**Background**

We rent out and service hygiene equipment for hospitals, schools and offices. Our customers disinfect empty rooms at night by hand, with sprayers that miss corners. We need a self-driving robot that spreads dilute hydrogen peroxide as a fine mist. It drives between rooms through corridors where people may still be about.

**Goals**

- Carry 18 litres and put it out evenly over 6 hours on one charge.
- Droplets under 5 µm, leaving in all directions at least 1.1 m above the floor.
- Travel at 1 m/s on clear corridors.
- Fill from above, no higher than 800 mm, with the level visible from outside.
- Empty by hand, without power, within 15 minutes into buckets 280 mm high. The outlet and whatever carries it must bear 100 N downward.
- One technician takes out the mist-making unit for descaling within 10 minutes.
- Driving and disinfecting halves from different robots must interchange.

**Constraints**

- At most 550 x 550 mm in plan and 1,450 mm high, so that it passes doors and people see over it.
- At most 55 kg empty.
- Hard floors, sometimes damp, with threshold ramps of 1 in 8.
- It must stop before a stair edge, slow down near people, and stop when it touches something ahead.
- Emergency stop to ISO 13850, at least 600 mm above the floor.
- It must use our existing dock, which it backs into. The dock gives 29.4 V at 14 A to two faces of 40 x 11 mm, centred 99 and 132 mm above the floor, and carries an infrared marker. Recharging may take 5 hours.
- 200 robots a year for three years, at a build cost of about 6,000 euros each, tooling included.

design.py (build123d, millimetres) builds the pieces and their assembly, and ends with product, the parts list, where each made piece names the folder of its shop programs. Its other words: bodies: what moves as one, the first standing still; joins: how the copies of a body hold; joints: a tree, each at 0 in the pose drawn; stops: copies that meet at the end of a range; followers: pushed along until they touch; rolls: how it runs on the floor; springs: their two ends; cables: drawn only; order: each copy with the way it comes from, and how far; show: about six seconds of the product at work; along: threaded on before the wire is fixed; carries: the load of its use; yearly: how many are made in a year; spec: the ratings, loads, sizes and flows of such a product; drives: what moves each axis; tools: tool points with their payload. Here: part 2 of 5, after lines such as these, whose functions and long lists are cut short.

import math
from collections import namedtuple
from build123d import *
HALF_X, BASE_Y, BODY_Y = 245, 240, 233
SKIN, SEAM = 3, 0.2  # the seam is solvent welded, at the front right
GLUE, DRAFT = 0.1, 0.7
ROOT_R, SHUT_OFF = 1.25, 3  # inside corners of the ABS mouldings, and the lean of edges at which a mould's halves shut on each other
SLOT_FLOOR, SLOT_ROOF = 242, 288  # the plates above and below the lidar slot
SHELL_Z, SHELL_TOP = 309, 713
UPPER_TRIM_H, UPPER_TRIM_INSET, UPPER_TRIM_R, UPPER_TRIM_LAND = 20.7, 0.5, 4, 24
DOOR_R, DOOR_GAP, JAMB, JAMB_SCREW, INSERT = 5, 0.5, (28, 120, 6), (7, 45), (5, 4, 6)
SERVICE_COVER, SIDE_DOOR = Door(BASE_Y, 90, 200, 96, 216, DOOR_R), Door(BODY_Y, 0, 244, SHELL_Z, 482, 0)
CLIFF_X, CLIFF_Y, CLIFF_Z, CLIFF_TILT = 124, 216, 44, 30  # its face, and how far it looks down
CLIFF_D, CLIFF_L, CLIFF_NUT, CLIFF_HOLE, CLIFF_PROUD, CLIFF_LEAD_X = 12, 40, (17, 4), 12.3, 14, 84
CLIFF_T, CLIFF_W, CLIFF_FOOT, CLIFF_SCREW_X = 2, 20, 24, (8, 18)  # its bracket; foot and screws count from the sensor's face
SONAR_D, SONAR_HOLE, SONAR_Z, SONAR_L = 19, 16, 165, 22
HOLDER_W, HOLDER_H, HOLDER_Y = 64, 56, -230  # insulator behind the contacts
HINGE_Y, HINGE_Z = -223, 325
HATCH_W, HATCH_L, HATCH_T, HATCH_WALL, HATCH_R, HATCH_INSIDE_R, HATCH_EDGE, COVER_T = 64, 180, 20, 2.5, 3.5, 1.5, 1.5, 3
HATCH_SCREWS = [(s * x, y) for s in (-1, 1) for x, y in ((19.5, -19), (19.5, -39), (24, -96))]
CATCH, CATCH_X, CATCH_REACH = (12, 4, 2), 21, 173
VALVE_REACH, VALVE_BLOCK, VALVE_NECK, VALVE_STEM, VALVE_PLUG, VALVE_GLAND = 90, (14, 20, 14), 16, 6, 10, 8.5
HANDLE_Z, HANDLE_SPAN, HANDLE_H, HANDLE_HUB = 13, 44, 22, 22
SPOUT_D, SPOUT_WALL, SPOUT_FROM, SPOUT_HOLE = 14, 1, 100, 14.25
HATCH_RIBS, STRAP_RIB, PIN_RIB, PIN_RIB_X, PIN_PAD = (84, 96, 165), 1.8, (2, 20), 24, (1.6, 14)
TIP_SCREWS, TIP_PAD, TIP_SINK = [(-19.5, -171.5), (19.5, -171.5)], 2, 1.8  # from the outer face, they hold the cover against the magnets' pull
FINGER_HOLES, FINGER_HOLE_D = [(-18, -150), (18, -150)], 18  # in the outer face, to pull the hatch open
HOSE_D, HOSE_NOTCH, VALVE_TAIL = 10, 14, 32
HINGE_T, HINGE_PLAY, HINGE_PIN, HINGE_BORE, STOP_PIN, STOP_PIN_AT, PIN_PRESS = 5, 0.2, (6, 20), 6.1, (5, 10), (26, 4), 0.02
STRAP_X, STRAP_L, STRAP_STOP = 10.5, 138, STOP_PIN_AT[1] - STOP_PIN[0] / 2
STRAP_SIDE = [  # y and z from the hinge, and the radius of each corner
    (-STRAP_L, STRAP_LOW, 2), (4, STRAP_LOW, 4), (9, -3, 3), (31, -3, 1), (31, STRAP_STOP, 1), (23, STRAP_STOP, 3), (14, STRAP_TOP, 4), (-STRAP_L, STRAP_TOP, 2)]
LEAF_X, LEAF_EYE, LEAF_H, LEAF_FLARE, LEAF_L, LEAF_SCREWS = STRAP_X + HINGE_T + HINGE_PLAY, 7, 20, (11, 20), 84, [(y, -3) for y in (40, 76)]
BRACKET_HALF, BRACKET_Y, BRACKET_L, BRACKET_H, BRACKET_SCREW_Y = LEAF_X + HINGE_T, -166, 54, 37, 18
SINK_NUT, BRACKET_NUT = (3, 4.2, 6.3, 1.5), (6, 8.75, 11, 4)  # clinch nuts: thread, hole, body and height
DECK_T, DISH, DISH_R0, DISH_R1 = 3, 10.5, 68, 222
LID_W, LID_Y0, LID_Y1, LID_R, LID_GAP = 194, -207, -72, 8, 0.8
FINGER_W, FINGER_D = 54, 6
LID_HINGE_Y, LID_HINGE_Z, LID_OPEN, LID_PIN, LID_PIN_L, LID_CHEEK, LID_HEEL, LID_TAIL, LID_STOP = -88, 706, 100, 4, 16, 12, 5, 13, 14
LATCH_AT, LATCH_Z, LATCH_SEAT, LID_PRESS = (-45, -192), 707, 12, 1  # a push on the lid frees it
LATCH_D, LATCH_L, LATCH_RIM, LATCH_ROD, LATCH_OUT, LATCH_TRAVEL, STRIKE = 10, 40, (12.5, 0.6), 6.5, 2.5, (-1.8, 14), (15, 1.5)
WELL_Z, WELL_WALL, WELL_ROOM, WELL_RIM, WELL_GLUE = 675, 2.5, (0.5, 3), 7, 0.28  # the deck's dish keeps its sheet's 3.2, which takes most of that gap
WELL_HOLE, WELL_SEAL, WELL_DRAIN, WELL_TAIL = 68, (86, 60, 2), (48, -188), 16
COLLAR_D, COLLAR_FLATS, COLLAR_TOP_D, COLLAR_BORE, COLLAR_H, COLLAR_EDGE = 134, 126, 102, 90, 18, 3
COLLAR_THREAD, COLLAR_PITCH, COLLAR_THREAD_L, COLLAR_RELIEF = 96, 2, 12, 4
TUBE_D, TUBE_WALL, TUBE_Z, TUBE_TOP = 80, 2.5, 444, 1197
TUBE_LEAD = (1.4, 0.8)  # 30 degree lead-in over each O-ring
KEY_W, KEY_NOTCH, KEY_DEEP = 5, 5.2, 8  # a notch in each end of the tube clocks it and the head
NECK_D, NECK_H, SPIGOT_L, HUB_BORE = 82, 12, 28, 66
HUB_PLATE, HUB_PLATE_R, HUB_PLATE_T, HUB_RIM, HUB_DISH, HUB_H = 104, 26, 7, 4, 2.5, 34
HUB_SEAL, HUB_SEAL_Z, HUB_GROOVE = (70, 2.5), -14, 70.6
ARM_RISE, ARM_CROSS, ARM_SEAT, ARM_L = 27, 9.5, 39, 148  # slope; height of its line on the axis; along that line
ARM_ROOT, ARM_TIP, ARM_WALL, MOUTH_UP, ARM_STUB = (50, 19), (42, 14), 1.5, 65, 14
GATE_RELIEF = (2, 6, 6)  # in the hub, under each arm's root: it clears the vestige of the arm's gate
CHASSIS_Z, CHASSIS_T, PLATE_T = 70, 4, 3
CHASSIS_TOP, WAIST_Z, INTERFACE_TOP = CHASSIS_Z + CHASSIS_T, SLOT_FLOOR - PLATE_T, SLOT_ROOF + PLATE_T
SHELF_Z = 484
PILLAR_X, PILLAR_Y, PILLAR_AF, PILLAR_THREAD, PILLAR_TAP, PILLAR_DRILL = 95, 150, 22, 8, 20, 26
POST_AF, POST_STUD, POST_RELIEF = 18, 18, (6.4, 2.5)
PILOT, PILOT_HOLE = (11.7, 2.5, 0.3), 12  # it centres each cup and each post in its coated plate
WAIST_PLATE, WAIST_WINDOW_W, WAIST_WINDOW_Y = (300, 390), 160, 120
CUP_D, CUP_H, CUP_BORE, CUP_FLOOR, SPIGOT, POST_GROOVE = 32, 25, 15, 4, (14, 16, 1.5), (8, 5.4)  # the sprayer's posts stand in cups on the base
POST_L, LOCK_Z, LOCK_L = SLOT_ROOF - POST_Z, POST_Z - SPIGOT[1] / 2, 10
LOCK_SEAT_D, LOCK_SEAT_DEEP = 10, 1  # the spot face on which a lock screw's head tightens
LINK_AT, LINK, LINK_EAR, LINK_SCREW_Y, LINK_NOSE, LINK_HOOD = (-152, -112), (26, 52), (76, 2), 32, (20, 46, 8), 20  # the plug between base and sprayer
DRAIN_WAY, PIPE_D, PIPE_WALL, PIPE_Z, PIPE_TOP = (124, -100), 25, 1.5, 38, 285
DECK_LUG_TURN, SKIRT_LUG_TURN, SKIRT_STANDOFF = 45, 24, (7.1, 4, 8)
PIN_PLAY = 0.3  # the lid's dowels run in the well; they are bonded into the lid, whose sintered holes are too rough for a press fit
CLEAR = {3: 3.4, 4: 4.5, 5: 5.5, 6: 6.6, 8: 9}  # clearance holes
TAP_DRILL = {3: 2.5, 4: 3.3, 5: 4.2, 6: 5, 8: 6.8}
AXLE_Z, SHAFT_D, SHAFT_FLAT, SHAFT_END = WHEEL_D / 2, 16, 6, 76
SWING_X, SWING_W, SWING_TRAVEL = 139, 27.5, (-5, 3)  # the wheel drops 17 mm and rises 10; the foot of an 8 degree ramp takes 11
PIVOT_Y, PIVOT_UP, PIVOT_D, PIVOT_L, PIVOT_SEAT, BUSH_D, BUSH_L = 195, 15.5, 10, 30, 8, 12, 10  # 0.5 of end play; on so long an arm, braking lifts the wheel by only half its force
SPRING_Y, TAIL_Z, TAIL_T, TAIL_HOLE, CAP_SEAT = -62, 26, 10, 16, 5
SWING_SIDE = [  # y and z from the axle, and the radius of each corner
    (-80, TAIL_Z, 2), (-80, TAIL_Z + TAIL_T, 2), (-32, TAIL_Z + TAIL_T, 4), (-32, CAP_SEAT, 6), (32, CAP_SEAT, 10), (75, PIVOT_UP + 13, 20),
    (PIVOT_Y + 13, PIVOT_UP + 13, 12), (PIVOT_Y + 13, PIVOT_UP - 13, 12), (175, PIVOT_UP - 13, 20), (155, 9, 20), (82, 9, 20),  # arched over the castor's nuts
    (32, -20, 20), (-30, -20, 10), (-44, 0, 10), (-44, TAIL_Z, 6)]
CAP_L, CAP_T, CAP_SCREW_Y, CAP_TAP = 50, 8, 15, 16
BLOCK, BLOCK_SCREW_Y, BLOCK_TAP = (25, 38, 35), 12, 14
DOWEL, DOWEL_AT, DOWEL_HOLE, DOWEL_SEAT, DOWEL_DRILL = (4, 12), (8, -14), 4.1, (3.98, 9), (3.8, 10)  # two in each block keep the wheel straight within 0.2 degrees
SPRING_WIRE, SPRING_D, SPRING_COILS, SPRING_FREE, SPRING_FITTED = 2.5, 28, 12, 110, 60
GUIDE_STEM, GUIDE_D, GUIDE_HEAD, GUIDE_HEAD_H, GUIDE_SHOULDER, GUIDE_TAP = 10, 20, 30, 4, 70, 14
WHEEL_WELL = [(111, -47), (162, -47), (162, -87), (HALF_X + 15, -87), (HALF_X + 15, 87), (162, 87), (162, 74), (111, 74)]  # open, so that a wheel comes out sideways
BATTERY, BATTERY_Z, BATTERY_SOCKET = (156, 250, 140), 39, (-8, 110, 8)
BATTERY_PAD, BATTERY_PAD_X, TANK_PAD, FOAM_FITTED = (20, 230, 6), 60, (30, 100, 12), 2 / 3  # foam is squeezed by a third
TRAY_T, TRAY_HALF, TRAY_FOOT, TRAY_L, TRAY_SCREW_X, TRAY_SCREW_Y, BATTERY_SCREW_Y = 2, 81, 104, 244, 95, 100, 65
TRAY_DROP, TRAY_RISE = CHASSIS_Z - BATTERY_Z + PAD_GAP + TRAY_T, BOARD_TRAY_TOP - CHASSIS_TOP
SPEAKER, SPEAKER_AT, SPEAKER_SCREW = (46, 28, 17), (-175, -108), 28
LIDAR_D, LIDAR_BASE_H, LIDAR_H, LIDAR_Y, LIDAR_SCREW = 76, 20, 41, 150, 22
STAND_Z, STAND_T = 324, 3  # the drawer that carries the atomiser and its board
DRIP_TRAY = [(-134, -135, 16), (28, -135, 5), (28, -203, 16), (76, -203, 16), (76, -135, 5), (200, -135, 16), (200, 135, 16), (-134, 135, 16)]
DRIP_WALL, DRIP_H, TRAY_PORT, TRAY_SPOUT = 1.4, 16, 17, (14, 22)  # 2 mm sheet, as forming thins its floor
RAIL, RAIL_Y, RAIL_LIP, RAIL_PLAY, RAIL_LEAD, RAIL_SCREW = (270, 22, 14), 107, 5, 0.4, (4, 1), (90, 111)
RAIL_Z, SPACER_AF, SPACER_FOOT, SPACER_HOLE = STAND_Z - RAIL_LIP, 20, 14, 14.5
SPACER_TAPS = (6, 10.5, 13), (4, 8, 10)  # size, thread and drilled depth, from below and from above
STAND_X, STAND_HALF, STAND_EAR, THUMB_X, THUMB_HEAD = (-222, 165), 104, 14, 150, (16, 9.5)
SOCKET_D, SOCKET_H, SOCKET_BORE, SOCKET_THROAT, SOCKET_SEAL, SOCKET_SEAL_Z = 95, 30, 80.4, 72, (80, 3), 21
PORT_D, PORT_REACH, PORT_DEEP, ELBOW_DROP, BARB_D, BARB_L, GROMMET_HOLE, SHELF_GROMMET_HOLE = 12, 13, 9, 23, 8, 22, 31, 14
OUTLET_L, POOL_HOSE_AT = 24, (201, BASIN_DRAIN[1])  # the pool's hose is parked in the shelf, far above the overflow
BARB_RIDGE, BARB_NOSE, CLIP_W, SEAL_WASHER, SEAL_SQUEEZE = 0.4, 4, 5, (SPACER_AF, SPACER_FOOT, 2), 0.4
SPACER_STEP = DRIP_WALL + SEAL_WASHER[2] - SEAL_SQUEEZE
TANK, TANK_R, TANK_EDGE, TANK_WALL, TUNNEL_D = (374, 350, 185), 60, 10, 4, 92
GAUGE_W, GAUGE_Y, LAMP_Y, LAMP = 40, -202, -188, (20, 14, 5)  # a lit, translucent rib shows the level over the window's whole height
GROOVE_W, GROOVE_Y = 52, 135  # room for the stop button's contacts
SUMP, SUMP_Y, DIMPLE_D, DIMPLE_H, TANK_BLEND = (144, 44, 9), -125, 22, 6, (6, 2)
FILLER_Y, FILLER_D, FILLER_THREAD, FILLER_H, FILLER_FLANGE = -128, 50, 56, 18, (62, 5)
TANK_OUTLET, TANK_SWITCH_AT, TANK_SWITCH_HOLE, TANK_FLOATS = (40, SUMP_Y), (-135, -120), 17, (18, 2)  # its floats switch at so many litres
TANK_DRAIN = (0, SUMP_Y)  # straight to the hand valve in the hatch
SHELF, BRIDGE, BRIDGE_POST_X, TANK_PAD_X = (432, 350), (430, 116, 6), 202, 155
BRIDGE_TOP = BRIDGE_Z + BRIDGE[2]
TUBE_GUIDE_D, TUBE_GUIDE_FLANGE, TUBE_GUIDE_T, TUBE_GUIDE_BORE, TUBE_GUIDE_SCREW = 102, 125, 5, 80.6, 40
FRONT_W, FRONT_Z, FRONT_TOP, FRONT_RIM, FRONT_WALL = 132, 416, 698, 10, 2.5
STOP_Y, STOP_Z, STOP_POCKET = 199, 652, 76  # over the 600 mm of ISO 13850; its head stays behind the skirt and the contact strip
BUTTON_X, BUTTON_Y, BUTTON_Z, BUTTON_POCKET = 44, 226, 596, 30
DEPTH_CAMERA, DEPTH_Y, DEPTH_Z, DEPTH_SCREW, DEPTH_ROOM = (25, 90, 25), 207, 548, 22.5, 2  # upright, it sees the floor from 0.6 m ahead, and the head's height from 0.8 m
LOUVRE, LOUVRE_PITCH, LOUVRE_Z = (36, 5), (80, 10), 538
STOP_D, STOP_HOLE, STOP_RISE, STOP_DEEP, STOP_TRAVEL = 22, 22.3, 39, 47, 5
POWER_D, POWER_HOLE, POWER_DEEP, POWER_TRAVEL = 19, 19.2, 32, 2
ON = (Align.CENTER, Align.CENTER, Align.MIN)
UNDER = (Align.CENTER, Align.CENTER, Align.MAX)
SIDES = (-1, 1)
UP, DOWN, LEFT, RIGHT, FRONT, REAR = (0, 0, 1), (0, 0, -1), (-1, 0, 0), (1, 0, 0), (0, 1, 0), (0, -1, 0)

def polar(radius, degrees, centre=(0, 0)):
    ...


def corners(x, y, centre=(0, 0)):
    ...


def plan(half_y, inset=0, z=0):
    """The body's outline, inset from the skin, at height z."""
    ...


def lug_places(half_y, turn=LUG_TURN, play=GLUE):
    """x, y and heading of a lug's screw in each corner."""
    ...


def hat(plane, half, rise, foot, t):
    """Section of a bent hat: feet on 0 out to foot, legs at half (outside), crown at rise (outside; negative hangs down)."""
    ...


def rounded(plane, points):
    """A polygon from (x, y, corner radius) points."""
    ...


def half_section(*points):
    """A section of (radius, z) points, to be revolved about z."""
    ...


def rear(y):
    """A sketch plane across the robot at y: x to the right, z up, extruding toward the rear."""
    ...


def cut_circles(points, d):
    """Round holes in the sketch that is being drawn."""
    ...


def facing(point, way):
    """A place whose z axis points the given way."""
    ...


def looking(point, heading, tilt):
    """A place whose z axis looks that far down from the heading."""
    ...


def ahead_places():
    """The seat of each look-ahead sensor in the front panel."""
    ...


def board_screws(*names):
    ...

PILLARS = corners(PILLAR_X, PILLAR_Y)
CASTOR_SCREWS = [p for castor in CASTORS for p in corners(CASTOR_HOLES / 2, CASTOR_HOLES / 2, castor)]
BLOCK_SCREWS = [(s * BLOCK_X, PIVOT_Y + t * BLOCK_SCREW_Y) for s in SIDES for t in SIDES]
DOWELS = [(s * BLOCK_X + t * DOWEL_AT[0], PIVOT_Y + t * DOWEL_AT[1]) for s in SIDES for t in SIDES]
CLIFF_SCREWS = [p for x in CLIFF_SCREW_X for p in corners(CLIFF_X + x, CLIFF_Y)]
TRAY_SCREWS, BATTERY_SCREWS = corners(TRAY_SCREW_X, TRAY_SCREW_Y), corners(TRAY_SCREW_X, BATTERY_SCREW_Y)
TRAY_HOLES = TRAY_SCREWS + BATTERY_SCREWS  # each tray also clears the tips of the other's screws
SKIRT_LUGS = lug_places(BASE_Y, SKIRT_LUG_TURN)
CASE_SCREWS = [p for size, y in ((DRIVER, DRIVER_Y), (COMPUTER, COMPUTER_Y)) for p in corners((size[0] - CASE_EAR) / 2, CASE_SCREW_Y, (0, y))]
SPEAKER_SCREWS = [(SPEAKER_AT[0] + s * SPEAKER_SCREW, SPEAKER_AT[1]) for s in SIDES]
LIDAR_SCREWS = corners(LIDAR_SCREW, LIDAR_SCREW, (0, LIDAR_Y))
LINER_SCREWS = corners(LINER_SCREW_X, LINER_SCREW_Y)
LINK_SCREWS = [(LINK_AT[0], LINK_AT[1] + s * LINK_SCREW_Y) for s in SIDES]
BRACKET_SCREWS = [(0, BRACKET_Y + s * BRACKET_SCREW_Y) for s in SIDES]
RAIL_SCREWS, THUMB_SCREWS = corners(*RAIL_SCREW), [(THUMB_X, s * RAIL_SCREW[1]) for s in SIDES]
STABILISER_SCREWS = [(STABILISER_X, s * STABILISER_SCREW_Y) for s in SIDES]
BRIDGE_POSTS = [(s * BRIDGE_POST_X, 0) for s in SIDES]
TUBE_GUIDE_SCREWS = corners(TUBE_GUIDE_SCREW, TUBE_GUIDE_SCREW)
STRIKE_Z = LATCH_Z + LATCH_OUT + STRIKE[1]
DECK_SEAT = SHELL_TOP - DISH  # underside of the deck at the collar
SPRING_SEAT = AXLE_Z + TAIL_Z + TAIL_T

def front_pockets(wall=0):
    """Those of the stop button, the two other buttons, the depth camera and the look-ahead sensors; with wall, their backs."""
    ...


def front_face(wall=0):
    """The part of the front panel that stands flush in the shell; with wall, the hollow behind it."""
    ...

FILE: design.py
def front_moulding():
    """It carries the buttons at hand height and the depth camera between two columns of louvres."""
    wall = FRONT_WALL
    with BuildPart() as panel:
        with BuildSketch(Plane.XZ):
            with Locations((0, (FRONT_Z + FRONT_TOP) / 2)):
                RectangleRounded(FRONT_W + 2 * FRONT_RIM, FRONT_TOP - FRONT_Z + 2 * FRONT_RIM, 10 + FRONT_RIM)
        extrude(amount=-BODY_Y)
        extrude(plan(BODY_Y, SKIN + GLUE), amount=SHELL_TOP, mode=Mode.INTERSECT)
        add(front_face())
        extrude(plan(BODY_Y, SKIN + wall), amount=SHELL_TOP, mode=Mode.SUBTRACT)
        add(front_face(wall), mode=Mode.SUBTRACT)
        add(front_pockets(wall))
        extrude(plan(BODY_Y), amount=SHELL_TOP, mode=Mode.INTERSECT)
        behind_face = max(panel.faces().filter_by(GeomType.CYLINDER), key=lambda face: len(face.inner_wires()))
        fillet([e for root in behind_face.inner_wires() for e in root.edges()], ROOT_R)
        add(front_pockets(), mode=Mode.SUBTRACT)
        with BuildSketch(rear(STOP_Y - wall)):
            with Locations((0, LOUVRE_Z)):
                with GridLocations(*LOUVRE_PITCH, 2, 7):
                    SlotOverall(*LOUVRE)
            for places, d in (([(0, STOP_Z)], STOP_HOLE), ([(s * BUTTON_X, BUTTON_Z) for s in SIDES], POWER_HOLE),
                              ([(0, DEPTH_Z + s * DEPTH_SCREW) for s in SIDES], CLEAR[3]), ([(0, DEPTH_Z)], 14)):
                with Locations(*places):
                    Circle(d / 2)
        extrude(amount=STOP_Y - BODY_Y - 2 * wall, mode=Mode.SUBTRACT)
    return panel.part


def make_front_panel():
    with BuildPart() as panel:
        add(front_moulding())
        with Locations(*ahead_places()):
            Hole(CLIFF_HOLE / 2, 2 * FRONT_WALL)
    return panel.part


# ======== Drain hatch

def hatch_form(wall=0):
    """The hatch's outside, or the room in it; its heel is rounded about the hinge."""
    half = HATCH_T / 2
    with BuildPart() as form:
        with BuildSketch(Plane.XY.offset(half)):
            with Locations((0, (half - HATCH_L) / 2)):
                Rectangle(HATCH_W - 2 * wall, HATCH_L + half - 2 * wall)
        extrude(amount=wall - HATCH_T, taper=DRAFT)
        fillet(form.edges().group_by(Axis.Z)[0].sort_by(Axis.Y)[-1], half - wall)
        fillet([e for e in form.edges() if e.center().Y < 1 - HATCH_L + wall and abs(e.center().X) > 1], HATCH_INSIDE_R if wall else HATCH_R)
        fillet(form.edges().group_by(Axis.Z)[0].sort_by(Axis.Y)[0], ROOT_R if wall else HATCH_EDGE)
    return form.part


def heel_notches():
    """For the hose and the two hinges."""
    with BuildPart() as notches:
        with BuildSketch(Plane.XY.offset(HATCH_T / 2)):
            Rectangle(HOSE_NOTCH, 3 * HATCH_T / 2)
        extrude(amount=COVER_T - HATCH_T, taper=SHUT_OFF)
        floor = Plane.XY.offset(HATCH_WALL - HATCH_T / 2)
        with BuildSketch(floor):  # the knuckles are left uncovered
            with Locations(*[(s * (STRAP_X + BRACKET_HALF) / 2, HATCH_T / 2 - LEAF_EYE) for s in SIDES]):
                Rectangle(BRACKET_HALF - STRAP_X + 2 * GLUE, HATCH_T)
        extrude(amount=HATCH_T - HATCH_WALL, taper=-SHUT_OFF)
        with BuildSketch(floor):  # each runs on as the bed of its strap
            with Locations(*[(s * (STRAP_X + HINGE_T / 2), -STRAP_L / 2) for s in SIDES]):
                Rectangle(HINGE_T + 2 * GLUE, STRAP_L + 4)
        extrude(amount=HATCH_T - HATCH_WALL, taper=-DRAFT)
    return notches.part


def hatch_moulding():
    seat, inside, rib_h = HATCH_T / 2 - COVER_T, HATCH_W / 2 - HATCH_WALL, HATCH_T - COVER_T - HATCH_WALL + 0.5
    with BuildPart() as hatch:
        add(hatch_form())
        add(hatch_form(HATCH_WALL), mode=Mode.SUBTRACT)
        with BuildSketch(Plane.XY.offset(seat)):  # ribs beside the straps
            with Locations(*[(s * (STRAP_X + HINGE_T / 2), -STRAP_L) for s in SIDES]):
                Rectangle(HINGE_T + 2 * STRAP_RIB + 1, STRAP_L - LEAF_EYE - 2, align=(Align.CENTER, Align.MIN))
        extrude(amount=-rib_h, taper=-DRAFT)
        fillet(hatch.edges(Select.NEW), ROOT_R)
        with BuildSketch(Plane.XY.offset(seat)):  # bosses, ribs beside valve and spout, and the pins' pads and ribs
            with Locations(*HATCH_SCREWS):
                Circle(2.3)
            reach = inside + 1 - VALVE_BLOCK[0] / 2 - 0.5
            with Locations(*[(s * (inside + 1 - reach / 2), -y) for s in SIDES for y in HATCH_RIBS]):
                Rectangle(reach, 1.4)
            with Locations(*[(s * (inside - PIN_PAD[0] / 2 + 0.2), -2) for s in SIDES]):
                Rectangle(*PIN_PAD)
            with Locations(*[(s * PIN_RIB_X, seat + 1 - PIN_RIB[1] / 2) for s in SIDES]):
                Rectangle(*PIN_RIB)
        extrude(amount=-rib_h, taper=-DRAFT)
        add(hatch_form(), mode=Mode.INTERSECT)
        with Locations(*[(x, y, HATCH_WALL - HATCH_T / 2) for x, y in TIP_SCREWS]):
            Cone(4.4, 4, TIP_PAD, align=ON)
        for points, d, depth in ((FINGER_HOLES, FINGER_HOLE_D, HATCH_WALL), (TIP_SCREWS, 4.8, TIP_SINK), (TIP_SCREWS, 2.6, HATCH_WALL + TIP_PAD)):
            with BuildSketch(Plane.XY.offset(-HATCH_T / 2)):
                with Locations(*points):
                    Circle(d / 2)
            extrude(amount=depth, taper=DRAFT * (depth <= HATCH_WALL), mode=Mode.SUBTRACT)
        add(heel_notches(), mode=Mode.SUBTRACT)
        with BuildSketch(Plane.XY.offset(seat)):
            with Locations(*HATCH_SCREWS):
                Circle(0.95)
        extrude(amount=-13, taper=DRAFT, mode=Mode.SUBTRACT)
    return hatch.part


def make_hatch():
    with BuildPart() as hatch:
        add(hatch_moulding())
        with Locations(facing((0, -HATCH_L, 0), REAR)):
            Hole(SPOUT_HOLE / 2, 2 * HATCH_WALL)
        with Locations(facing((0, 0, 0), RIGHT)):
            Cylinder(HINGE_BORE / 2, HATCH_W, mode=Mode.SUBTRACT)
    return hatch.part


def make_hatch_cover():
    rim = HATCH_WALL + 0.3
    with BuildPart() as cover:
        with BuildSketch():
            with Locations((0, (HATCH_T / 2 - HATCH_L) / 2)):
                RectangleRounded(HATCH_W - 2 * rim, HATCH_L + HATCH_T / 2 - 2 * rim, 1)
            cut_circles([(0, -VALVE_REACH)], VALVE_NECK + 0.4)
            SlotOverall(2 * HOSE_NOTCH + 2, HOSE_NOTCH, rotation=90, mode=Mode.SUBTRACT)
            with Locations(*[(s * (LEAF_X + HINGE_T / 2), 0) for s in SIDES]):  # the leaves stand in these when the hatch is shut
                Rectangle(HINGE_T + 1, 2 * LEAF_EYE + 2, mode=Mode.SUBTRACT)
        extrude(amount=COVER_T)
        boss = HATCH_T - COVER_T - HATCH_WALL - TIP_PAD
        with Locations(*[facing((x, y, -boss), DOWN) for x, y in TIP_SCREWS]):
            Cylinder(3, boss, align=UNDER)
            Hole(0.85, 9)
        with Locations(*[(x, y, COVER_T) for x, y in HATCH_SCREWS]):
            CounterBoreHole(1.2, 2.3, 1.7)
        with Locations(*[(s * CATCH_X, -CATCH_REACH, COVER_T) for s in SIDES]):
            Box(CATCH[0] + 2 * GLUE, CATCH[1] + 2 * GLUE, CATCH[2], align=UNDER, mode=Mode.SUBTRACT)
    return cover.part


def make_hatch_strap():
    """Bonded between two ribs of the hatch, over three quarters of its length."""
    with BuildPart() as strap:
        extrude(rounded(Plane.XY, STRAP_SIDE), amount=HINGE_T)
        Hole((HINGE_PIN[0] - PIN_PRESS) / 2)  # reamed
    return strap.part


def make_hinge_leaf():
    """With its two screws out, it leaves rearward with the hatch."""
    upper = [(LEAF_L, LEAF_H / 2, 2), (LEAF_FLARE[1], LEAF_H / 2, 5), (LEAF_FLARE[0], LEAF_EYE, 5), (0, LEAF_EYE, 0)]
    with BuildPart() as leaf:
        with BuildSketch():
            add(rounded(Plane.XY, upper + [(x, -y, r) for x, y, r in reversed(upper)]))
            Circle(LEAF_EYE)
            cut_circles([(0, 0)], HINGE_BORE)  # reamed
            cut_circles([STOP_PIN_AT], STOP_PIN[0] - PIN_PRESS)  # reamed
            cut_circles(LEAF_SCREWS, 5)  # tapped
        extrude(amount=HINGE_T)
    return leaf.part


def make_hinge_bracket():
    """A channel on the interface plate; the drain hose runs between its cheeks."""
    t, inside, outside = PLATE_T, BRACKET_HALF, BRACKET_HALF + PLATE_T
    right = [(outside, 0, 2 * t), (outside, BRACKET_H, 0), (inside, BRACKET_H, 0), (inside, t, t)]
    with BuildPart() as bracket:
        extrude(rounded(Plane.XZ, right + [(-x, z, r) for x, z, r in reversed(right)]), amount=BRACKET_L / 2, both=True)
        with Locations(*[(0, s * BRACKET_SCREW_Y, t) for s in SIDES]):
            Hole(BRACKET_NUT[1] / 2, t)
        with Locations(*[facing((0, HINGE_Y + y - BRACKET_Y, HINGE_Z + z - INTERFACE_TOP), RIGHT) for y, z in LEAF_SCREWS]):
            Hole(CLEAR[5] / 2)
    return bracket.part


def make_spout():
    with BuildPart() as spout:
        with BuildSketch():
            Circle(SPOUT_D / 2)
            Circle(SPOUT_D / 2 - SPOUT_WALL, mode=Mode.SUBTRACT)
        extrude(amount=HATCH_L - SPOUT_FROM)
    return spout.part


def tail(point, way, length=BARB_L, d=BARB_D):
    """A hose tail with one barb, not yet bored."""
    neck = length - BARB_NOSE
    with BuildPart() as stub:
        revolve(half_section((0, 0), (d / 2, 0), (d / 2, neck), (d / 2 + BARB_RIDGE, neck), (d / 2 - 0.4, length), (0, length)))
    return facing(point, way) * stub.part


def make_drain_valve():
    """Bought ball valve: hose tail toward the hinge, spigot toward the spout, threaded neck on top."""
    with BuildPart() as valve:
        Box(*VALVE_BLOCK)
        with Locations((0, 0, VALVE_BLOCK[2] / 2)):
            Cylinder(VALVE_NECK / 2, HANDLE_Z - 0.2 - VALVE_BLOCK[2] / 2, align=ON)
        add(tail((0, 0, 0), FRONT, VALVE_TAIL))
        with Locations(facing((0, 0, 0), FRONT)):
            Cylinder(SPOUT_D / 2 - SPOUT_WALL - 0.15, VALVE_BLOCK[1] / 2 + 10, align=UNDER)
            Cylinder(3, 4 * VALVE_BLOCK[1], mode=Mode.SUBTRACT)
        Cylinder(VALVE_PLUG / 2 + 0.05, VALVE_PLUG + 0.1, mode=Mode.SUBTRACT)
        Cylinder(VALVE_GLAND / 2 + 0.05, HANDLE_Z, align=ON, mode=Mode.SUBTRACT)
    return valve.part


def make_drain_plug():
    """The valve's ported plug and square stem, drawn shut."""
    with BuildPart() as plug:
        Cylinder(VALVE_PLUG / 2, VALVE_PLUG)
        Cylinder(VALVE_GLAND / 2, HANDLE_Z, align=ON)
        with Locations((0, 0, HANDLE_Z)):
            Box(VALVE_STEM, VALVE_STEM, 7, align=ON)
        with Locations(facing((0, 0, 0), RIGHT)):
            Cylinder(3, VALVE_NECK, mode=Mode.SUBTRACT)
        with Locations((0, 0, HANDLE_Z + 7)):
            Hole(1.5, 8)
    return plug.part


def make_drain_handle():
    span = HANDLE_SPAN / 2
    with BuildPart() as handle:
        revolve(half_section((0, 0), (HANDLE_HUB / 2, 0), (HANDLE_HUB / 2 - 1, 12, 4), (0, 12)))
        wing = [(9, 1, 0), (span - 3, 6, 4), (span, HANDLE_H, 2.5), (span - 7, HANDLE_H, 3), (6, 11, 0)]
        wings = rounded(Plane.XZ, wing + [(-x, z, r) for x, z, r in reversed(wing)])
        extrude(wings, amount=5, both=True)
        with BuildSketch():  # nose that points along the hatch when the valve is shut
            with Locations((0, -9)):
                SlotOverall(17, 13, rotation=90)
        extrude(amount=8)
        Box(VALVE_STEM + 0.1, VALVE_STEM + 0.1, 7, align=ON, mode=Mode.SUBTRACT)
        with Locations((0, 0, 13)):
            CounterBoreHole(CLEAR[3] / 2, 3.2, 4)
    return handle.part


# ======== Deck, fill lid and collar

def under_deck(lift=0):
    """Section of all that lies under the deck's underside, or under a face that much higher."""
    flat, seat = SHELL_TOP + lift, DECK_SEAT + lift
    with BuildSketch(Plane.XZ) as section:
        with BuildLine():
            TangentArc((DISH_R1, flat), (DISH_R0, seat), tangent=(-1, 0))
            Polyline((DISH_R0, seat), (0, seat), (0, WELL_Z - 20), (1.5 * HALF_X, WELL_Z - 20), (1.5 * HALF_X, flat), (DISH_R1, flat))
        make_face()
    return section.sketch


def lid_outline(grow=0, z=0):
    with BuildSketch(Plane.XY.offset(z)) as outline:
        with Locations((0, (LID_Y0 + LID_Y1) / 2)):
            RectangleRounded(LID_W + 2 * grow, LID_Y1 - LID_Y0 + 2 * grow, LID_R + grow)
    return outline.sketch


def make_deck():
    with BuildPart() as deck:
        revolve(under_deck(DECK_T))
        revolve(under_deck(), mode=Mode.SUBTRACT)
        extrude(plan(BODY_Y, 0, WELL_Z), amount=60, mode=Mode.INTERSECT)
        extrude(lid_outline(LID_GAP, WELL_Z), amount=60, mode=Mode.SUBTRACT)
        with Locations((0, 0, WELL_Z)):
            Cylinder(COLLAR_THREAD / 2 + 0.5, 60, align=ON, mode=Mode.SUBTRACT)
    return deck.part


def make_fill_lid():
    with BuildPart() as lid:
        extrude(lid_outline(0, WELL_Z), amount=60)
        revolve(under_deck(), mode=Mode.SUBTRACT)
        heel, lean = LID_HEEL, math.radians(LID_OPEN - 89)  # a cheek's lower edge stands upright on its stop when the lid is open
        low, high = (y * math.tan(lean) - heel / math.cos(lean) for y in (-heel, LID_TAIL))
        for s in SIDES:
            hinge = Plane((s * (LID_W - LID_CHEEK) / 2, LID_HINGE_Y, LID_HINGE_Z), FRONT, RIGHT)
            extrude(rounded(hinge, [(-heel, 15, 0), (-heel, low, heel), (LID_TAIL, high, 0), (LID_TAIL, 15, 0)]), amount=LID_CHEEK / 2, both=True)
        with Locations((*LATCH_AT, STRIKE_Z + GLUE / 2)):  # pad for the latch's strike
            Cylinder(STRIKE[0] / 2 + 1, 20, align=ON)
        extrude(lid_outline(0, WELL_Z), amount=60, mode=Mode.INTERSECT)
        revolve(under_deck(DECK_T), mode=Mode.INTERSECT)
        with BuildSketch(Plane.XY.offset(WELL_Z)):
            with Locations((0, LID_Y0)):
                RectangleRounded(FINGER_W, 2 * FINGER_D, 3)
        extrude(amount=60, mode=Mode.SUBTRACT)
        with Locations(*[facing((s * LID_W / 2, LID_HINGE_Y, LID_HINGE_Z), (s, 0, 0)) for s in SIDES]):
            Hole(LID_PIN / 2 + GLUE, LID_CHEEK + 1)
    return lid.part


def well_outline(grow):
    with BuildSketch(Plane.XY.offset(SHELL_TOP)) as outline:
        with Locations((0, (LID_Y0 + LID_Y1) / 2)):
            RectangleRounded(LID_W + 2 * (WELL_ROOM[0] + grow), LID_Y1 - LID_Y0 + 2 * (WELL_ROOM[1] + grow), LID_R - 3 + grow)
    return outline.sketch


def well_room(wall=0):
    """With wall, the well's outside. A post rises in it to the lid's latch, and two steps stop the open lid."""
    with BuildPart() as room:
        extrude(well_outline(wall), amount=WELL_Z + WELL_WALL - wall - SHELL_TOP, taper=DRAFT)
        fillet(room.edges().group_by(Axis.Z)[0], ROOT_R + wall)
        with BuildSketch(Plane.XY.offset(LATCH_Z - (wall and LATCH_SEAT))):
            with Locations(LATCH_AT):
                Circle(LATCH_D / 2 + 0.3 + WELL_WALL - wall)
        extrude(amount=-SHELL_TOP + WELL_Z, taper=-DRAFT, mode=Mode.SUBTRACT)
        fillet(room.edges(Select.NEW).group_by(Axis.Z)[0], ROOT_R + wall)
        with BuildSketch(Plane.XY.offset(LID_HINGE_Z - 3 - wall)):
            with Locations(*[(s * LID_W / 2, LID_HINGE_Y - LID_HEEL - LID_STOP / 2 + 0.05) for s in SIDES]):
                Rectangle(LID_STOP - 2 * wall, LID_STOP - 2 * wall)
        extrude(amount=-SHELL_TOP + WELL_Z, taper=-DRAFT, mode=Mode.SUBTRACT)
    return room.part


def well_drain():
    with BuildPart() as passage:
        with Locations((*WELL_DRAIN, WELL_Z - WELL_TAIL)):
            Cone(BARB_D / 2 - 1.5, BARB_D / 2 - 1.2, WELL_TAIL + WELL_WALL, align=ON)
    return passage.part


def well_moulding():
    """Bonded under the deck round the filler neck; it carries the lid, and drains by a hose into the drip tray."""
    with BuildPart() as well:
        extrude(well_outline(WELL_WALL + WELL_RIM), amount=WELL_Z - SHELL_TOP)
        revolve(under_deck(-WELL_WALL - WELL_GLUE), mode=Mode.SUBTRACT)
        with Locations((0, LID_HINGE_Y, LID_HINGE_Z)):  # the rim leaves the pins' way free
            Box(2 * LID_W, 10, 30, mode=Mode.SUBTRACT)
        add(well_room(WELL_WALL))
        fillet([e for e in well.edges(Select.NEW) if abs(e.tangent_at().Z) < 0.5], ROOT_R)  # under the rim
        add(well_room(), mode=Mode.SUBTRACT)
        revolve(under_deck(-WELL_GLUE), mode=Mode.INTERSECT)
        with Locations((*LATCH_AT, LATCH_Z)):
            Hole(LATCH_D / 2, LATCH_SEAT)
        with Locations((*WELL_DRAIN, WELL_Z - WELL_TAIL)):
            Cone(BARB_D / 2 - 0.1, BARB_D / 2 + 0.15, WELL_TAIL, align=ON)
        add(well_drain(), mode=Mode.SUBTRACT)
        with Locations((0, FILLER_Y, WELL_Z + WELL_WALL)):
            Hole(WELL_HOLE / 2, WELL_WALL)
    return well.part


def make_fill_well():
    with BuildPart() as well:
        add(well_moulding())
        with Locations(facing((0, LID_HINGE_Y, LID_HINGE_Z), RIGHT)):
            Cylinder((LID_PIN + PIN_PLAY) / 2, 2 * LID_W, mode=Mode.SUBTRACT)
    return well.part


def make_well_seal():
    """Its lip is stretched over the filler neck, so that what is spilt leaves by the well's drain."""
    return make_ring(*WELL_SEAL)


def make_collar():
    """A nut with six flats that clamps the deck on the tube guide."""
    thread, top = COLLAR_THREAD / 2, COLLAR_THREAD_L + COLLAR_RELIEF
    with BuildPart() as collar:
        revolve(half_section((thread, 0), (COLLAR_D / 2, 0), (COLLAR_D / 2, COLLAR_EDGE), (COLLAR_TOP_D / 2, COLLAR_H),
                             (COLLAR_BORE / 2, COLLAR_H), (COLLAR_BORE / 2, top), (thread, top)))
        with BuildSketch():
            RegularPolygon(COLLAR_FLATS / 2, 6, major_radius=False)
        extrude(amount=COLLAR_H, mode=Mode.INTERSECT)
    return collar.part


def make_tube_guide():
    seat, thread, bore = DECK_SEAT - BRIDGE_TOP, COLLAR_THREAD / 2, TUBE_GUIDE_BORE / 2
    top = seat + DECK_T + COLLAR_THREAD_L
    with BuildPart() as guide:
        revolve(half_section((bore, 0), (TUBE_GUIDE_FLANGE / 2, 0), (TUBE_GUIDE_FLANGE / 2, TUBE_GUIDE_T), (TUBE_GUIDE_D / 2, TUBE_GUIDE_T),
                             (TUBE_GUIDE_D / 2, seat), (thread - 1.5, seat), (thread - 1.5, seat + COLLAR_RELIEF), (thread, seat + COLLAR_RELIEF),
                             (thread, top - 1), (thread - 1, top), (bore + 1, top), (bore, top - 1)))
        with Locations(*TUBE_GUIDE_SCREWS):
            Hole(CLEAR[4] / 2)
    return guide.part


# ======== Mist tube and head

def make_mist_tube():
    length, outside, inside, (lead, ease) = TUBE_TOP - TUBE_Z, TUBE_D / 2, TUBE_D / 2 - TUBE_WALL, TUBE_LEAD
    with BuildPart() as tube:
        revolve(half_section((inside, 0), (outside - ease, 0), (outside, lead), (outside, length), (inside + ease, length), (inside, length - lead)))
        with BuildSketch(Plane.XZ):
            with Locations((0, 0), (0, length)):
                SlotOverall(2 * KEY_DEEP, KEY_NOTCH, rotation=90)
        extrude(amount=-TUBE_D, mode=Mode.SUBTRACT)
    return tube.part


def arm_section(along, inset=0):
    """The nozzle's oval at that distance from its root: y across, x its thickness."""
    width, thick = (root + (tip - root) * along / ARM_L for root, tip in zip(ARM_ROOT, ARM_TIP))
    with BuildSketch(Plane.XY.offset(along)) as oval:
        Ellipse(width / 2 - inset, thick / 2 - inset, rotation=90)
    return oval.sketch


def arm_places():
    """Root of each arm over the tube's end, z along the arm."""
    return [Rot(0, 0, 45 + 90 * k) * Pos(0, 0, ARM_CROSS) * Rot(0, 90 - ARM_RISE, 0) * Pos(0, 0, ARM_SEAT) for k in range(4)]


def arm_form(inset=0):
    """The nozzle's outside, or the passage in it, cut off aslant at the mouth."""
    with BuildPart() as form:
        loft([arm_section(0, inset), arm_section(ARM_L + 12, inset)])
        split(bisect_by=Plane(Pos(0, 0, ARM_L) * Rot(0, ARM_RISE - MOUTH_UP, 0)), keep=Keep.BOTTOM)
    return form.part


def make_nozzle_arm():
    with BuildPart() as arm:
        add(arm_form())
        add(arm_form(ARM_WALL), mode=Mode.SUBTRACT)
    return arm.part

def make_head_hub():
    spigot, plate_top, groove, cord = TUBE_D / 2 - TUBE_WALL - 0.3, NECK_H + HUB_PLATE_T, HUB_GROOVE / 2, HUB_SEAL[1]
    with BuildPart() as branch:  # an arm's root, and the stub that the arm is bonded on
        loft([arm_section(-ARM_SEAT / 2), arm_section(0)])
        loft([arm_section(-1, ARM_WALL + GLUE), arm_section(ARM_STUB, ARM_WALL + GLUE)])
    with BuildPart() as passage:
        loft([arm_section(-ARM_SEAT * 0.6, ARM_WALL + 1.3), arm_section(ARM_STUB + 1, ARM_WALL + 1.3)])
    with BuildPart() as sleeve:
        loft([arm_section(0, -0.2), arm_section(2 * ARM_SEAT, -0.2)])
        with Locations((ARM_ROOT[1] / 2, 0, 0)):
            Box(*GATE_RELIEF, align=ON)
    with BuildPart() as hub:
        with BuildSketch(Plane.XY.offset(NECK_H)):
            RectangleRounded(HUB_PLATE, HUB_PLATE, HUB_PLATE_R)
        extrude(amount=HUB_PLATE_T)
        fillet(hub.edges().filter_by(Plane.XY), 2.5)
        with BuildSketch(Plane.XY.offset(plate_top)):  # a rim stands round the arms' roots
            RectangleRounded(HUB_PLATE - 2 * HUB_RIM, HUB_PLATE - 2 * HUB_RIM, HUB_PLATE_R - HUB_RIM)
        extrude(amount=-HUB_DISH, taper=30, mode=Mode.SUBTRACT)
        revolve(half_section((0, NECK_H + 1), (46, NECK_H + 1), (46, plate_top - HUB_DISH - 0.5), (38, plate_top + 5, 14), (31, HUB_H, 6), (0, HUB_H)))
        revolve(half_section((0, -SPIGOT_L), (spigot - 1, -SPIGOT_L), (spigot, 2 - SPIGOT_L), (spigot, HUB_SEAL_Z - 0.7 * cord), (groove, HUB_SEAL_Z - 0.7 * cord),
                             (groove, HUB_SEAL_Z + 0.7 * cord), (spigot, HUB_SEAL_Z + 0.7 * cord), (spigot, 0), (NECK_D / 2, 0), (NECK_D / 2, NECK_H + 1), (0, NECK_H + 1)))
        with Locations((0, TUBE_D / 2 - 2, 0)):  # key
            Box(KEY_NOTCH - 0.6, 4, KEY_DEEP - 3, align=UNDER)
        with Locations(*arm_places()):
            add(sleeve.part, mode=Mode.SUBTRACT)
            add(branch.part)
            add(passage.part, mode=Mode.SUBTRACT)
        chamber = NECK_D / 2 - 2.5
        revolve(half_section((0, -SPIGOT_L), (HUB_BORE / 2, -SPIGOT_L), (HUB_BORE / 2, -3), (chamber, 3), (chamber, NECK_H + 2), (25, HUB_H - 3), (0, HUB_H - 3)), mode=Mode.SUBTRACT)
    return hub.part


# ======== Chassis and frame

def make_chassis():
    with BuildPart() as chassis:
        with BuildSketch():
            add(plan(BASE_Y, SKIN + 1))
            RectangleRounded(2 * TRAY_HALF + 2 * TRAY_T, BATTERY[1] + 3, 2, mode=Mode.SUBTRACT)
            for x, y, width, depth in ((0, -BASE_Y, HOLDER_W + 8, SONAR_L + 6), (0, BASE_Y, 16, 15), *[(s * SERVICE_COVER.width / 2, BASE_Y, JAMB[0] + 6, 20) for s in SIDES]):
                with Locations((x, y)):  # the skirt's contacts, sonar, lead and jambs pass here
                    RectangleRounded(width, 2 * depth, 3, mode=Mode.SUBTRACT)
            with Locations(*corners(CLIFF_LEAD_X, BASE_Y)):  # for the cliff sensors' leads and plugs
                RectangleRounded(14, 2 * (BASE_Y - CLIFF_Y + 6), 3, mode=Mode.SUBTRACT)
            for s in SIDES:
                add(rounded(Plane.XY, [(s * x, y, 5) for x, y in WHEEL_WELL][::s]), mode=Mode.SUBTRACT)
            with Locations(SPEAKER_AT):
                with GridLocations(9, 0, 4, 1):
                    SlotOverall(20, 4, rotation=90, mode=Mode.SUBTRACT)
            cut_circles(PILLARS, CLEAR[PILLAR_THREAD])
            cut_circles(CASTOR_SCREWS + BLOCK_SCREWS + [(s * SWING_X, SPRING_Y) for s in SIDES], CLEAR[6])
            cut_circles(DOWELS, DOWEL_HOLE)  # reamed
            cut_circles([DRAIN_WAY], GROMMET_HOLE)
            cut_circles(SKIRT_LUGS, SKIRT_STANDOFF[0])
            cut_circles(TRAY_SCREWS + BATTERY_SCREWS + CASE_SCREWS + SPEAKER_SCREWS + CLIFF_SCREWS, 4)  # tapped
        extrude(amount=CHASSIS_T)
    return chassis.part


def cliff_knee():
    """x of the cliff bracket's inside corner, and how far the sensor sits down the leg from it."""
    x, z = polar(-CLIFF_PROUD, -CLIFF_TILT, (0, CLIFF_Z - CHASSIS_Z))
    down = (-CLIFF_T - z) / math.cos(math.radians(CLIFF_TILT))
    return x + down * math.sin(math.radians(CLIFF_TILT)), down


def cliff_outline(start):
    """The cliff bracket from above, from x = start to the tip of its foot, which narrows to clear the skirt."""
    side = [(CLIFF_FOOT, CLIFF_W / 4, 2), (CLIFF_SCREW_X[0] / 2, CLIFF_W / 2, 0), (start, CLIFF_W / 2, 0)]
    with BuildSketch() as outline:
        add(rounded(Plane.XY, side + [(x, -y, r) for x, y, r in reversed(side)]))
        cut_circles([(x, 0) for x in CLIFF_SCREW_X], CLEAR[4])
    return outline.sketch


def make_cliff_bracket():
    """Its origin lies on the chassis, over the sensor's face."""
    t, (knee, down) = CLIFF_T, cliff_knee()
    tip = polar(down + CLIFF_W / 2, 270 - CLIFF_TILT, (knee, -t))
    heel = knee - t * math.tan(math.radians(90 - CLIFF_TILT) / 2)
    side = [(CLIFF_FOOT, 0, 0), (heel, 0, 2 * t), (*polar(-t, -CLIFF_TILT, tip), 0), (*tip, 0), (knee, -t, t), (CLIFF_FOOT, -t, 0)]
    with BuildPart() as bracket:
        extrude(rounded(Plane.XZ, side), amount=CLIFF_W, both=True)
        extrude(cliff_outline(-CLIFF_L), amount=CLIFF_L, both=True, mode=Mode.INTERSECT)
        with Locations(looking((0, 0, CLIFF_Z - CHASSIS_Z), 0, CLIFF_TILT)):
            Hole(CLIFF_HOLE / 2)
    return bracket.part


def make_hat(half, rise, foot, t, width, *holes):
    """A bent hat along y, with (points, diameter) holes in feet and crown."""
    with BuildPart() as bracket:
        extrude(hat(Plane.XZ, half, rise, foot, t), amount=width / 2, both=True)
        with BuildSketch():
            for points, d in holes:
                with Locations(*points):
                    Circle(d / 2)
        extrude(amount=abs(rise) + 1, both=True, mode=Mode.SUBTRACT)
    return bracket.part


def make_battery_tray():
    """Hangs under the chassis, and comes down with the battery by four screws; z = 0 is the top of its flanges."""
    return make_hat(TRAY_HALF, -TRAY_DROP, TRAY_FOOT, TRAY_T, TRAY_L, (TRAY_HOLES, CLEAR[4]), ([(0, -60), (0, 60)], 10))


def make_board_tray():
    """The battery is pressed up against it; it carries two boards."""
    return make_hat(TRAY_HALF, TRAY_RISE, TRAY_FOOT, TRAY_T, TRAY_L, (TRAY_HOLES, CLEAR[4]), (board_screws("power", "control"), 4.2))


def make_pad(length, width, thickness):
    with BuildPart() as pad:
        with BuildSketch():
            RectangleRounded(length, width, 4)
        extrude(amount=thickness)
    return pad.part


def make_battery_pad():
    return make_pad(*BATTERY_PAD)


def make_tank_pad():
    return make_pad(*TANK_PAD)


def make_pillar(length):
    with BuildPart() as pillar:
        with BuildSketch():
            RegularPolygon(PILLAR_AF / 2, 6, major_radius=False)
        extrude(amount=length)
        with Locations(facing((0, 0, length), UP), facing((0, 0, 0), DOWN)):
            Hole(PILLAR_THREAD / 2, PILLAR_TAP)
            Hole(6.8 / 2, PILLAR_DRILL)
    return pillar.part


def make_lower_pillar():
    return make_pillar(WAIST_Z - CHASSIS_TOP)


def make_upper_pillar():
    return make_pillar(SHELF_Z - INTERFACE_TOP)


def make_waist_post():
    """Its stud clamps the interface plate under an upper pillar; its spigot stands in a cup, whose screw reaches into the groove and stays clear of its floor."""
    stud, (neck, relief), (d, deep, lead), (groove_d, groove_w) = PILLAR_THREAD / 2, POST_RELIEF, SPIGOT, POST_GROOVE
    low, high = -(deep + groove_w) / 2, -(deep - groove_w) / 2
    pilot, step, edge = PILOT[0] / 2, *PILOT[1:]
    with BuildPart() as post:
        with BuildSketch():
            RegularPolygon(POST_AF / 2, 6, major_radius=False)
        extrude(amount=POST_L)
        points = [(0, 0), (pilot, 0), (pilot, step - edge), (pilot - edge, step), (neck / 2, step), (neck / 2, step + relief), (stud, step + relief),
                  (stud, POST_STUD - 1), (stud - 1, POST_STUD), (0, POST_STUD)]
        revolve(half_section(*[(r, POST_L + h) for r, h in points]))
        revolve(half_section((0, -deep), (d / 2 - lead, -deep), (d / 2, lead - deep), (d / 2, low), (groove_d / 2, low), (groove_d / 2, high), (d / 2, high), (d / 2, 0), (0, 0)))
    return post.part


def make_post_cup():
    """Screwed down on a lower pillar, with its lock screw looking out through the lidar slot."""
    bore, hole = CUP_BORE / 2, CLEAR[PILLAR_THREAD] / 2
    pilot, step, edge = PILOT[0] / 2, *PILOT[1:]
    with BuildPart() as cup:
        revolve(half_section((hole, -step), (pilot - edge, -step), (pilot, edge - step), (pilot, 0), (CUP_D / 2, 0), (CUP_D / 2, CUP_H),
                             (bore + 0.5, CUP_H), (bore, CUP_H - 0.5), (bore, CUP_FLOOR), (hole, CUP_FLOOR)))
        with Locations(facing((0, CUP_D / 2, LOCK_Z - SLOT_FLOOR), FRONT)):  # M5
            CounterBoreHole(2.5, LOCK_SEAT_D / 2, LOCK_SEAT_DEEP, CUP_D / 2)
    return cup.part


def make_downpipe():
    """It stays in the base; the drip tray's spout hangs in its mouth."""
    return make_ring(PIPE_D, PIPE_D - 2 * PIPE_WALL, PIPE_TOP - PIPE_Z)


def make_waist_plate():
    """Open over both boards and the computer, which lift out through it."""
    with BuildPart() as plate:
        with BuildSketch() as outline:
            RectangleRounded(*WAIST_PLATE, 25)
            with Locations((0, WAIST_WINDOW_Y)):
                RectangleRounded(WAIST_WINDOW_W, WAIST_PLATE[1], 5, align=(Align.CENTER, Align.MAX), mode=Mode.SUBTRACT)
            fillet([v for v in outline.vertices() if abs(abs(v.X) - WAIST_WINDOW_W / 2) < 0.01 and v.Y < 0], 5)
            with Locations(LINK_AT):
                RectangleRounded(LINK[0] + 16, LINK_EAR[0] + 8, 8)
                RectangleRounded(*LINK_NOSE[:2], 2, mode=Mode.SUBTRACT)
            cut_circles(PILLARS, PILOT_HOLE)
            cut_circles([DRAIN_WAY], GROMMET_HOLE)
            cut_circles([(0, LIDAR_Y)], 16)
            cut_circles(LIDAR_SCREWS, CLEAR[3])
            cut_circles(LINER_SCREWS, 3)  # tapped
            cut_circles(LINK_SCREWS, 4)  # tapped
        extrude(amount=PLATE_T)
    return plate.part


def make_interface_plate():
    with BuildPart() as plate:
        with BuildSketch():
            add(plan(BODY_Y, UPPER_TRIM_LAND + 1))
            RectangleRounded(180, 150, 20, mode=Mode.SUBTRACT)
            with Locations(LINK_AT):
                RectangleRounded(LINK[0] + 1, LINK[1] + 1, 3.5, mode=Mode.SUBTRACT)
            cut_circles(PILLARS, PILOT_HOLE)
            cut_circles([DRAIN_WAY], TRAY_PORT + 3)
            cut_circles(lug_places(BODY_Y), CLEAR[4])
            cut_circles(RAIL_SCREWS + THUMB_SCREWS + BRACKET_SCREWS, CLEAR[6])
            cut_circles(STABILISER_SCREWS + LINK_SCREWS, 4)  # tapped
        extrude(amount=PLATE_T)
    return plate.part


def make_shelf():
    with BuildPart() as shelf:
        with BuildSketch():
            RectangleRounded(*SHELF, 90)
            with Locations((WELL_DRAIN[0] / 2, -SHELF[1] / 2)):  # ear for the lamp and the well's hose
                RectangleRounded(WELL_DRAIN[0] + 30, -2 * GAUGE_Y - SHELF[1] - 4, 8)
            cut_circles([(0, LAMP_Y)], 8)
            cut_circles([WELL_DRAIN, POOL_HOSE_AT], SHELF_GROMMET_HOLE)
            with Locations((0, SHELF[1] / 2)):
                RectangleRounded(GROOVE_W, 2 * (SHELF[1] / 2 - GROOVE_Y), 8, mode=Mode.SUBTRACT)
            with Locations((0, SUMP_Y)):  # locates the tank
                RectangleRounded(SUMP[0] + 4, SUMP[1] + 4, 12, mode=Mode.SUBTRACT)
            with Locations((-125, 0), (125, 0)):
                RectangleRounded(80, 180, 20, mode=Mode.SUBTRACT)
            cut_circles([(0, 0)], SOCKET_D + 5)
            cut_circles(PILLARS + BRIDGE_POSTS, CLEAR[PILLAR_THREAD])
        extrude(amount=PLATE_T)
    return shelf.part


def make_tank_bridge():
    """Holds the tank down and carries the tube guide."""
    with BuildPart() as bridge:
        with BuildSketch():
            RectangleRounded(*BRIDGE[:2], 30)
            cut_circles([(0, 0)], TUBE_D + 4)
            cut_circles(BRIDGE_POSTS, CLEAR[PILLAR_THREAD])
            cut_circles(TUBE_GUIDE_SCREWS, 4)  # tapped
        extrude(amount=BRIDGE[2])
    return bridge.part


# ======== Suspension

def swing_outline():
    with BuildSketch() as outline:
        add(rounded(Plane.XY, SWING_SIDE))
        with Locations((0, SHAFT_D / 2)):
            SlotOverall(2 * SHAFT_D, SHAFT_D, rotation=90, mode=Mode.SUBTRACT)
    return outline.sketch


def make_swing_arm():
    """The same on both sides; its origin is the middle of the axle's seat."""
    with BuildPart() as arm:
        extrude(Plane.YZ * swing_outline(), amount=SWING_W / 2, both=True)
        with Locations(*[facing((s * SWING_W / 2, PIVOT_Y, PIVOT_UP), (s, 0, 0)) for s in SIDES]):
            CounterSinkHole(BUSH_D / 2, BUSH_D / 2 + 0.5, SWING_W / 2, 90)
        with Locations(*[(0, s * CAP_SCREW_Y, CAP_SEAT) for s in SIDES]):
            Hole(3, CAP_TAP)
            Hole(2.5, 2 * CAP_TAP)
        with Locations((0, SPRING_Y, TAIL_Z + TAIL_T)):
            Hole(TAIL_HOLE / 2, TAIL_T)
    return arm.part


def make_axle_cap():
    with BuildPart() as cap:
        with BuildSketch():
            RectangleRounded(SWING_W, CAP_L, 3)
            cut_circles([(0, s * CAP_SCREW_Y) for s in SIDES], CLEAR[6])
        extrude(amount=CAP_T)
    return cap.part


def make_pivot_block():
    with BuildPart() as block:
        Box(*BLOCK, align=ON)
        with Locations(facing((BLOCK[0] / 2, 0, AXLE_Z + PIVOT_UP - CHASSIS_TOP), RIGHT)):  # M8, behind a seat in which the screw's shoulder takes the bending
            CounterBoreHole(4, PIVOT_D / 2, PIVOT_SEAT, BLOCK[0])
            CounterSinkHole(4, PIVOT_D / 2 + 0.5, PIVOT_SEAT, 90)
        with Locations(*[facing((0, s * BLOCK_SCREW_Y, 0), DOWN) for s in SIDES]):
            Hole(3, BLOCK_TAP)
            Hole(2.5, BLOCK_TAP + 4)
        with Locations(*[facing((s * DOWEL_AT[0], s * DOWEL_AT[1], 0), DOWN) for s in SIDES]):  # reamed
            for d, depth in (DOWEL_SEAT, DOWEL_DRILL):
                Hole(d / 2, depth)
    return block.part


def make_spring_guide():
    head = SPRING_SEAT + SPRING_FITTED - CHASSIS_TOP
    with BuildPart() as guide:
        revolve(half_section((0, 0), (GUIDE_STEM / 2 - 0.5, 0), (GUIDE_STEM / 2, 0.5), (GUIDE_STEM / 2, GUIDE_SHOULDER), (GUIDE_D / 2, GUIDE_SHOULDER),
                             (GUIDE_D / 2, head), (GUIDE_HEAD / 2, head), (GUIDE_HEAD / 2, head + GUIDE_HEAD_H), (0, head + GUIDE_HEAD_H)))
        with Locations(facing((0, 0, 0), DOWN)):
            Hole(3, GUIDE_TAP)
            Hole(2.5, GUIDE_TAP + 4)
    return guide.part


def make_ring(outside, bore, height):
    with BuildPart() as ring:
        with BuildSketch():
            Circle(outside / 2)
            Circle(bore / 2, mode=Mode.SUBTRACT)
        extrude(amount=height)
    return ring.part


def make_spring():
    return make_ring(SPRING_D, SPRING_D - 2 * SPRING_WIRE, SPRING_FITTED)


# ======== Tank and atomiser

def tank_outline(inset):
    """With the gauge rib at the rear and the groove at the front."""
    x, y, rib, groove = TANK[0] / 2 - inset, TANK[1] / 2 - inset, GAUGE_W / 2 - inset, GROOVE_W / 2 + inset
    corner, convex, hollow = TANK_R - inset, TANK_EDGE + 2 - inset, 8 + inset
    right = [(rib, GAUGE_Y + inset, convex), (rib, -y, hollow), (x, -y, corner), (x, y, corner), (groove, y, convex), (groove, GROOVE_Y - inset, hollow)]
    return rounded(Plane.XY.offset(inset), right + [(-u, v, r) for u, v, r in reversed(right)])


def tank_form(inset=0):
    """The tank as it leaves the mould, or the room inside it."""
    height, convex, hollow = TANK[2], TANK_BLEND[0] - inset, TANK_BLEND[1] + inset
    mouth = DIMPLE_D / 2 + inset * math.tan(math.pi / 8)
    with BuildPart() as dimple:  # room for a screw of the shelf
        revolve(half_section((0, -1), (mouth + 3, -1), (mouth + 3, 0), (mouth, 0, convex), (mouth - DIMPLE_H, DIMPLE_H, hollow), (0, DIMPLE_H)))
    with BuildPart() as form:
        extrude(tank_outline(inset), amount=height - 2 * inset)
        fillet(form.edges().filter_by(Plane.XY), TANK_EDGE - inset)
        with BuildSketch(Plane.XY.offset(inset)):
            with Locations((0, SUMP_Y)):
                RectangleRounded(SUMP[0] - 2 * inset, SUMP[1] - 2 * inset, 12 - inset)
        extrude(amount=-SUMP[2])
        fillet([e for e in form.edges(Select.LAST) if abs(e.center().Z - inset) < 0.01], hollow)
        fillet(form.edges().group_by(Axis.Z)[0], convex)
        Cylinder(TUNNEL_D / 2 + inset, 3 * height, mode=Mode.SUBTRACT)
        fillet([e for e in form.edges().filter_by(GeomType.CIRCLE) if abs(e.radius - TUNNEL_D / 2 - inset) < 0.01 and e.is_closed], 8 - inset)
        with Locations(*[(x, y, inset) for x, y in PILLARS]):
            add(dimple.part, mode=Mode.SUBTRACT)
    return form.part


def tank_ports():
    """Point, outward direction and diameter of each hole drilled in the tank."""
    return [((0, FILLER_Y, TANK[2]), UP, FILLER_D), ((*TANK_SWITCH_AT, TANK[2]), UP, TANK_SWITCH_HOLE), *[((*p, -SUMP[2]), DOWN, PORT_D) for p in (TANK_OUTLET, TANK_DRAIN)]]


def make_tank():
    with BuildPart() as tank:
        add(tank_form())
        add(tank_form(TANK_WALL), mode=Mode.SUBTRACT)
        for point, way, d in tank_ports():
            with Locations(facing(point, way)):
                Hole(d / 2, TANK_WALL + 1)
    return tank.part


def drip_form(wall=0):
    """It lies under every joint that the tank or the basin stands on; its tongue takes the well's hose."""
    with BuildPart() as pan:
        with BuildSketch(Plane.XY.offset(DRIP_H + 1)):
            add(rounded(Plane.XY, DRIP_TRAY))
            offset(amount=1 - wall)
        extrude(amount=wall - DRIP_H - 1, taper=3)
        fillet(pan.edges().group_by(Axis.Z)[0], 3 if wall else 4)
    return pan.part


def make_drip_tray():
    with BuildPart() as tray:
        add(drip_form())
        add(drip_form(DRIP_WALL), mode=Mode.SUBTRACT)
        split(bisect_by=Plane.XY.offset(DRIP_H), keep=Keep.BOTTOM)
        with Locations(*RAIL_SCREWS, *THUMB_SCREWS):
            Hole(SPACER_HOLE / 2)
        with Locations(DRAIN_WAY):
            Hole(TRAY_PORT / 2)
    return tray.part


def make_tray_spacer(length):
    """Its foot passes the drip tray and is screwed hard onto the steel plate; its shoulder then squeezes the sealing washer by a fifth."""
    with BuildPart() as spacer:
        with BuildSketch(Plane.XY.offset(SPACER_STEP)):
            RegularPolygon(SPACER_AF / 2, 6, major_radius=False)
        extrude(amount=length - SPACER_STEP)
        revolve(half_section((0, 0), (SPACER_FOOT / 2 - 0.3, 0), (SPACER_FOOT / 2, 0.3), (SPACER_FOOT / 2, SPACER_STEP), (0, SPACER_STEP)))
        for end, (size, thread, depth) in zip((facing((0, 0, 0), DOWN), facing((0, 0, length), UP)), SPACER_TAPS):
            with Locations(end):
                Hole(size / 2, thread)
                Hole(TAP_DRILL[size] / 2, depth)
    return spacer.part


def make_rail_spacer():
    return make_tray_spacer(RAIL_Z - INTERFACE_TOP)


def make_drawer_spacer():
    return make_tray_spacer(STAND_Z - INTERFACE_TOP)


def rail_groove():
    """Lower and upper wall of the groove, from end to end, with its lead-ins."""
    half, (lead, flare) = RAIL[0] / 2, RAIL_LEAD
    return [[(-half, z + way * flare), (lead - half, z), (half - lead, z), (half, z + way * flare)] for z, way in ((RAIL_LIP, -1), (RAIL_LIP + STAND_T + RAIL_PLAY, 1))]


def make_rail():
    """The front one as it stands; the drawer runs in its groove."""
    lower, upper = rail_groove()
    with BuildPart() as rail:
        Box(*RAIL, align=ON)
        with BuildSketch(rear(STAND_HALF + RAIL_PLAY / 2 - RAIL_Y)):
            Polygon(*lower, *reversed(upper), align=None)
        extrude(amount=RAIL[1], mode=Mode.SUBTRACT)
        with Locations(*[(s * RAIL_SCREW[0], RAIL_SCREW[1] - RAIL_Y, RAIL[2]) for s in SIDES]):
            Hole(CLEAR[4] / 2)
    return rail.part
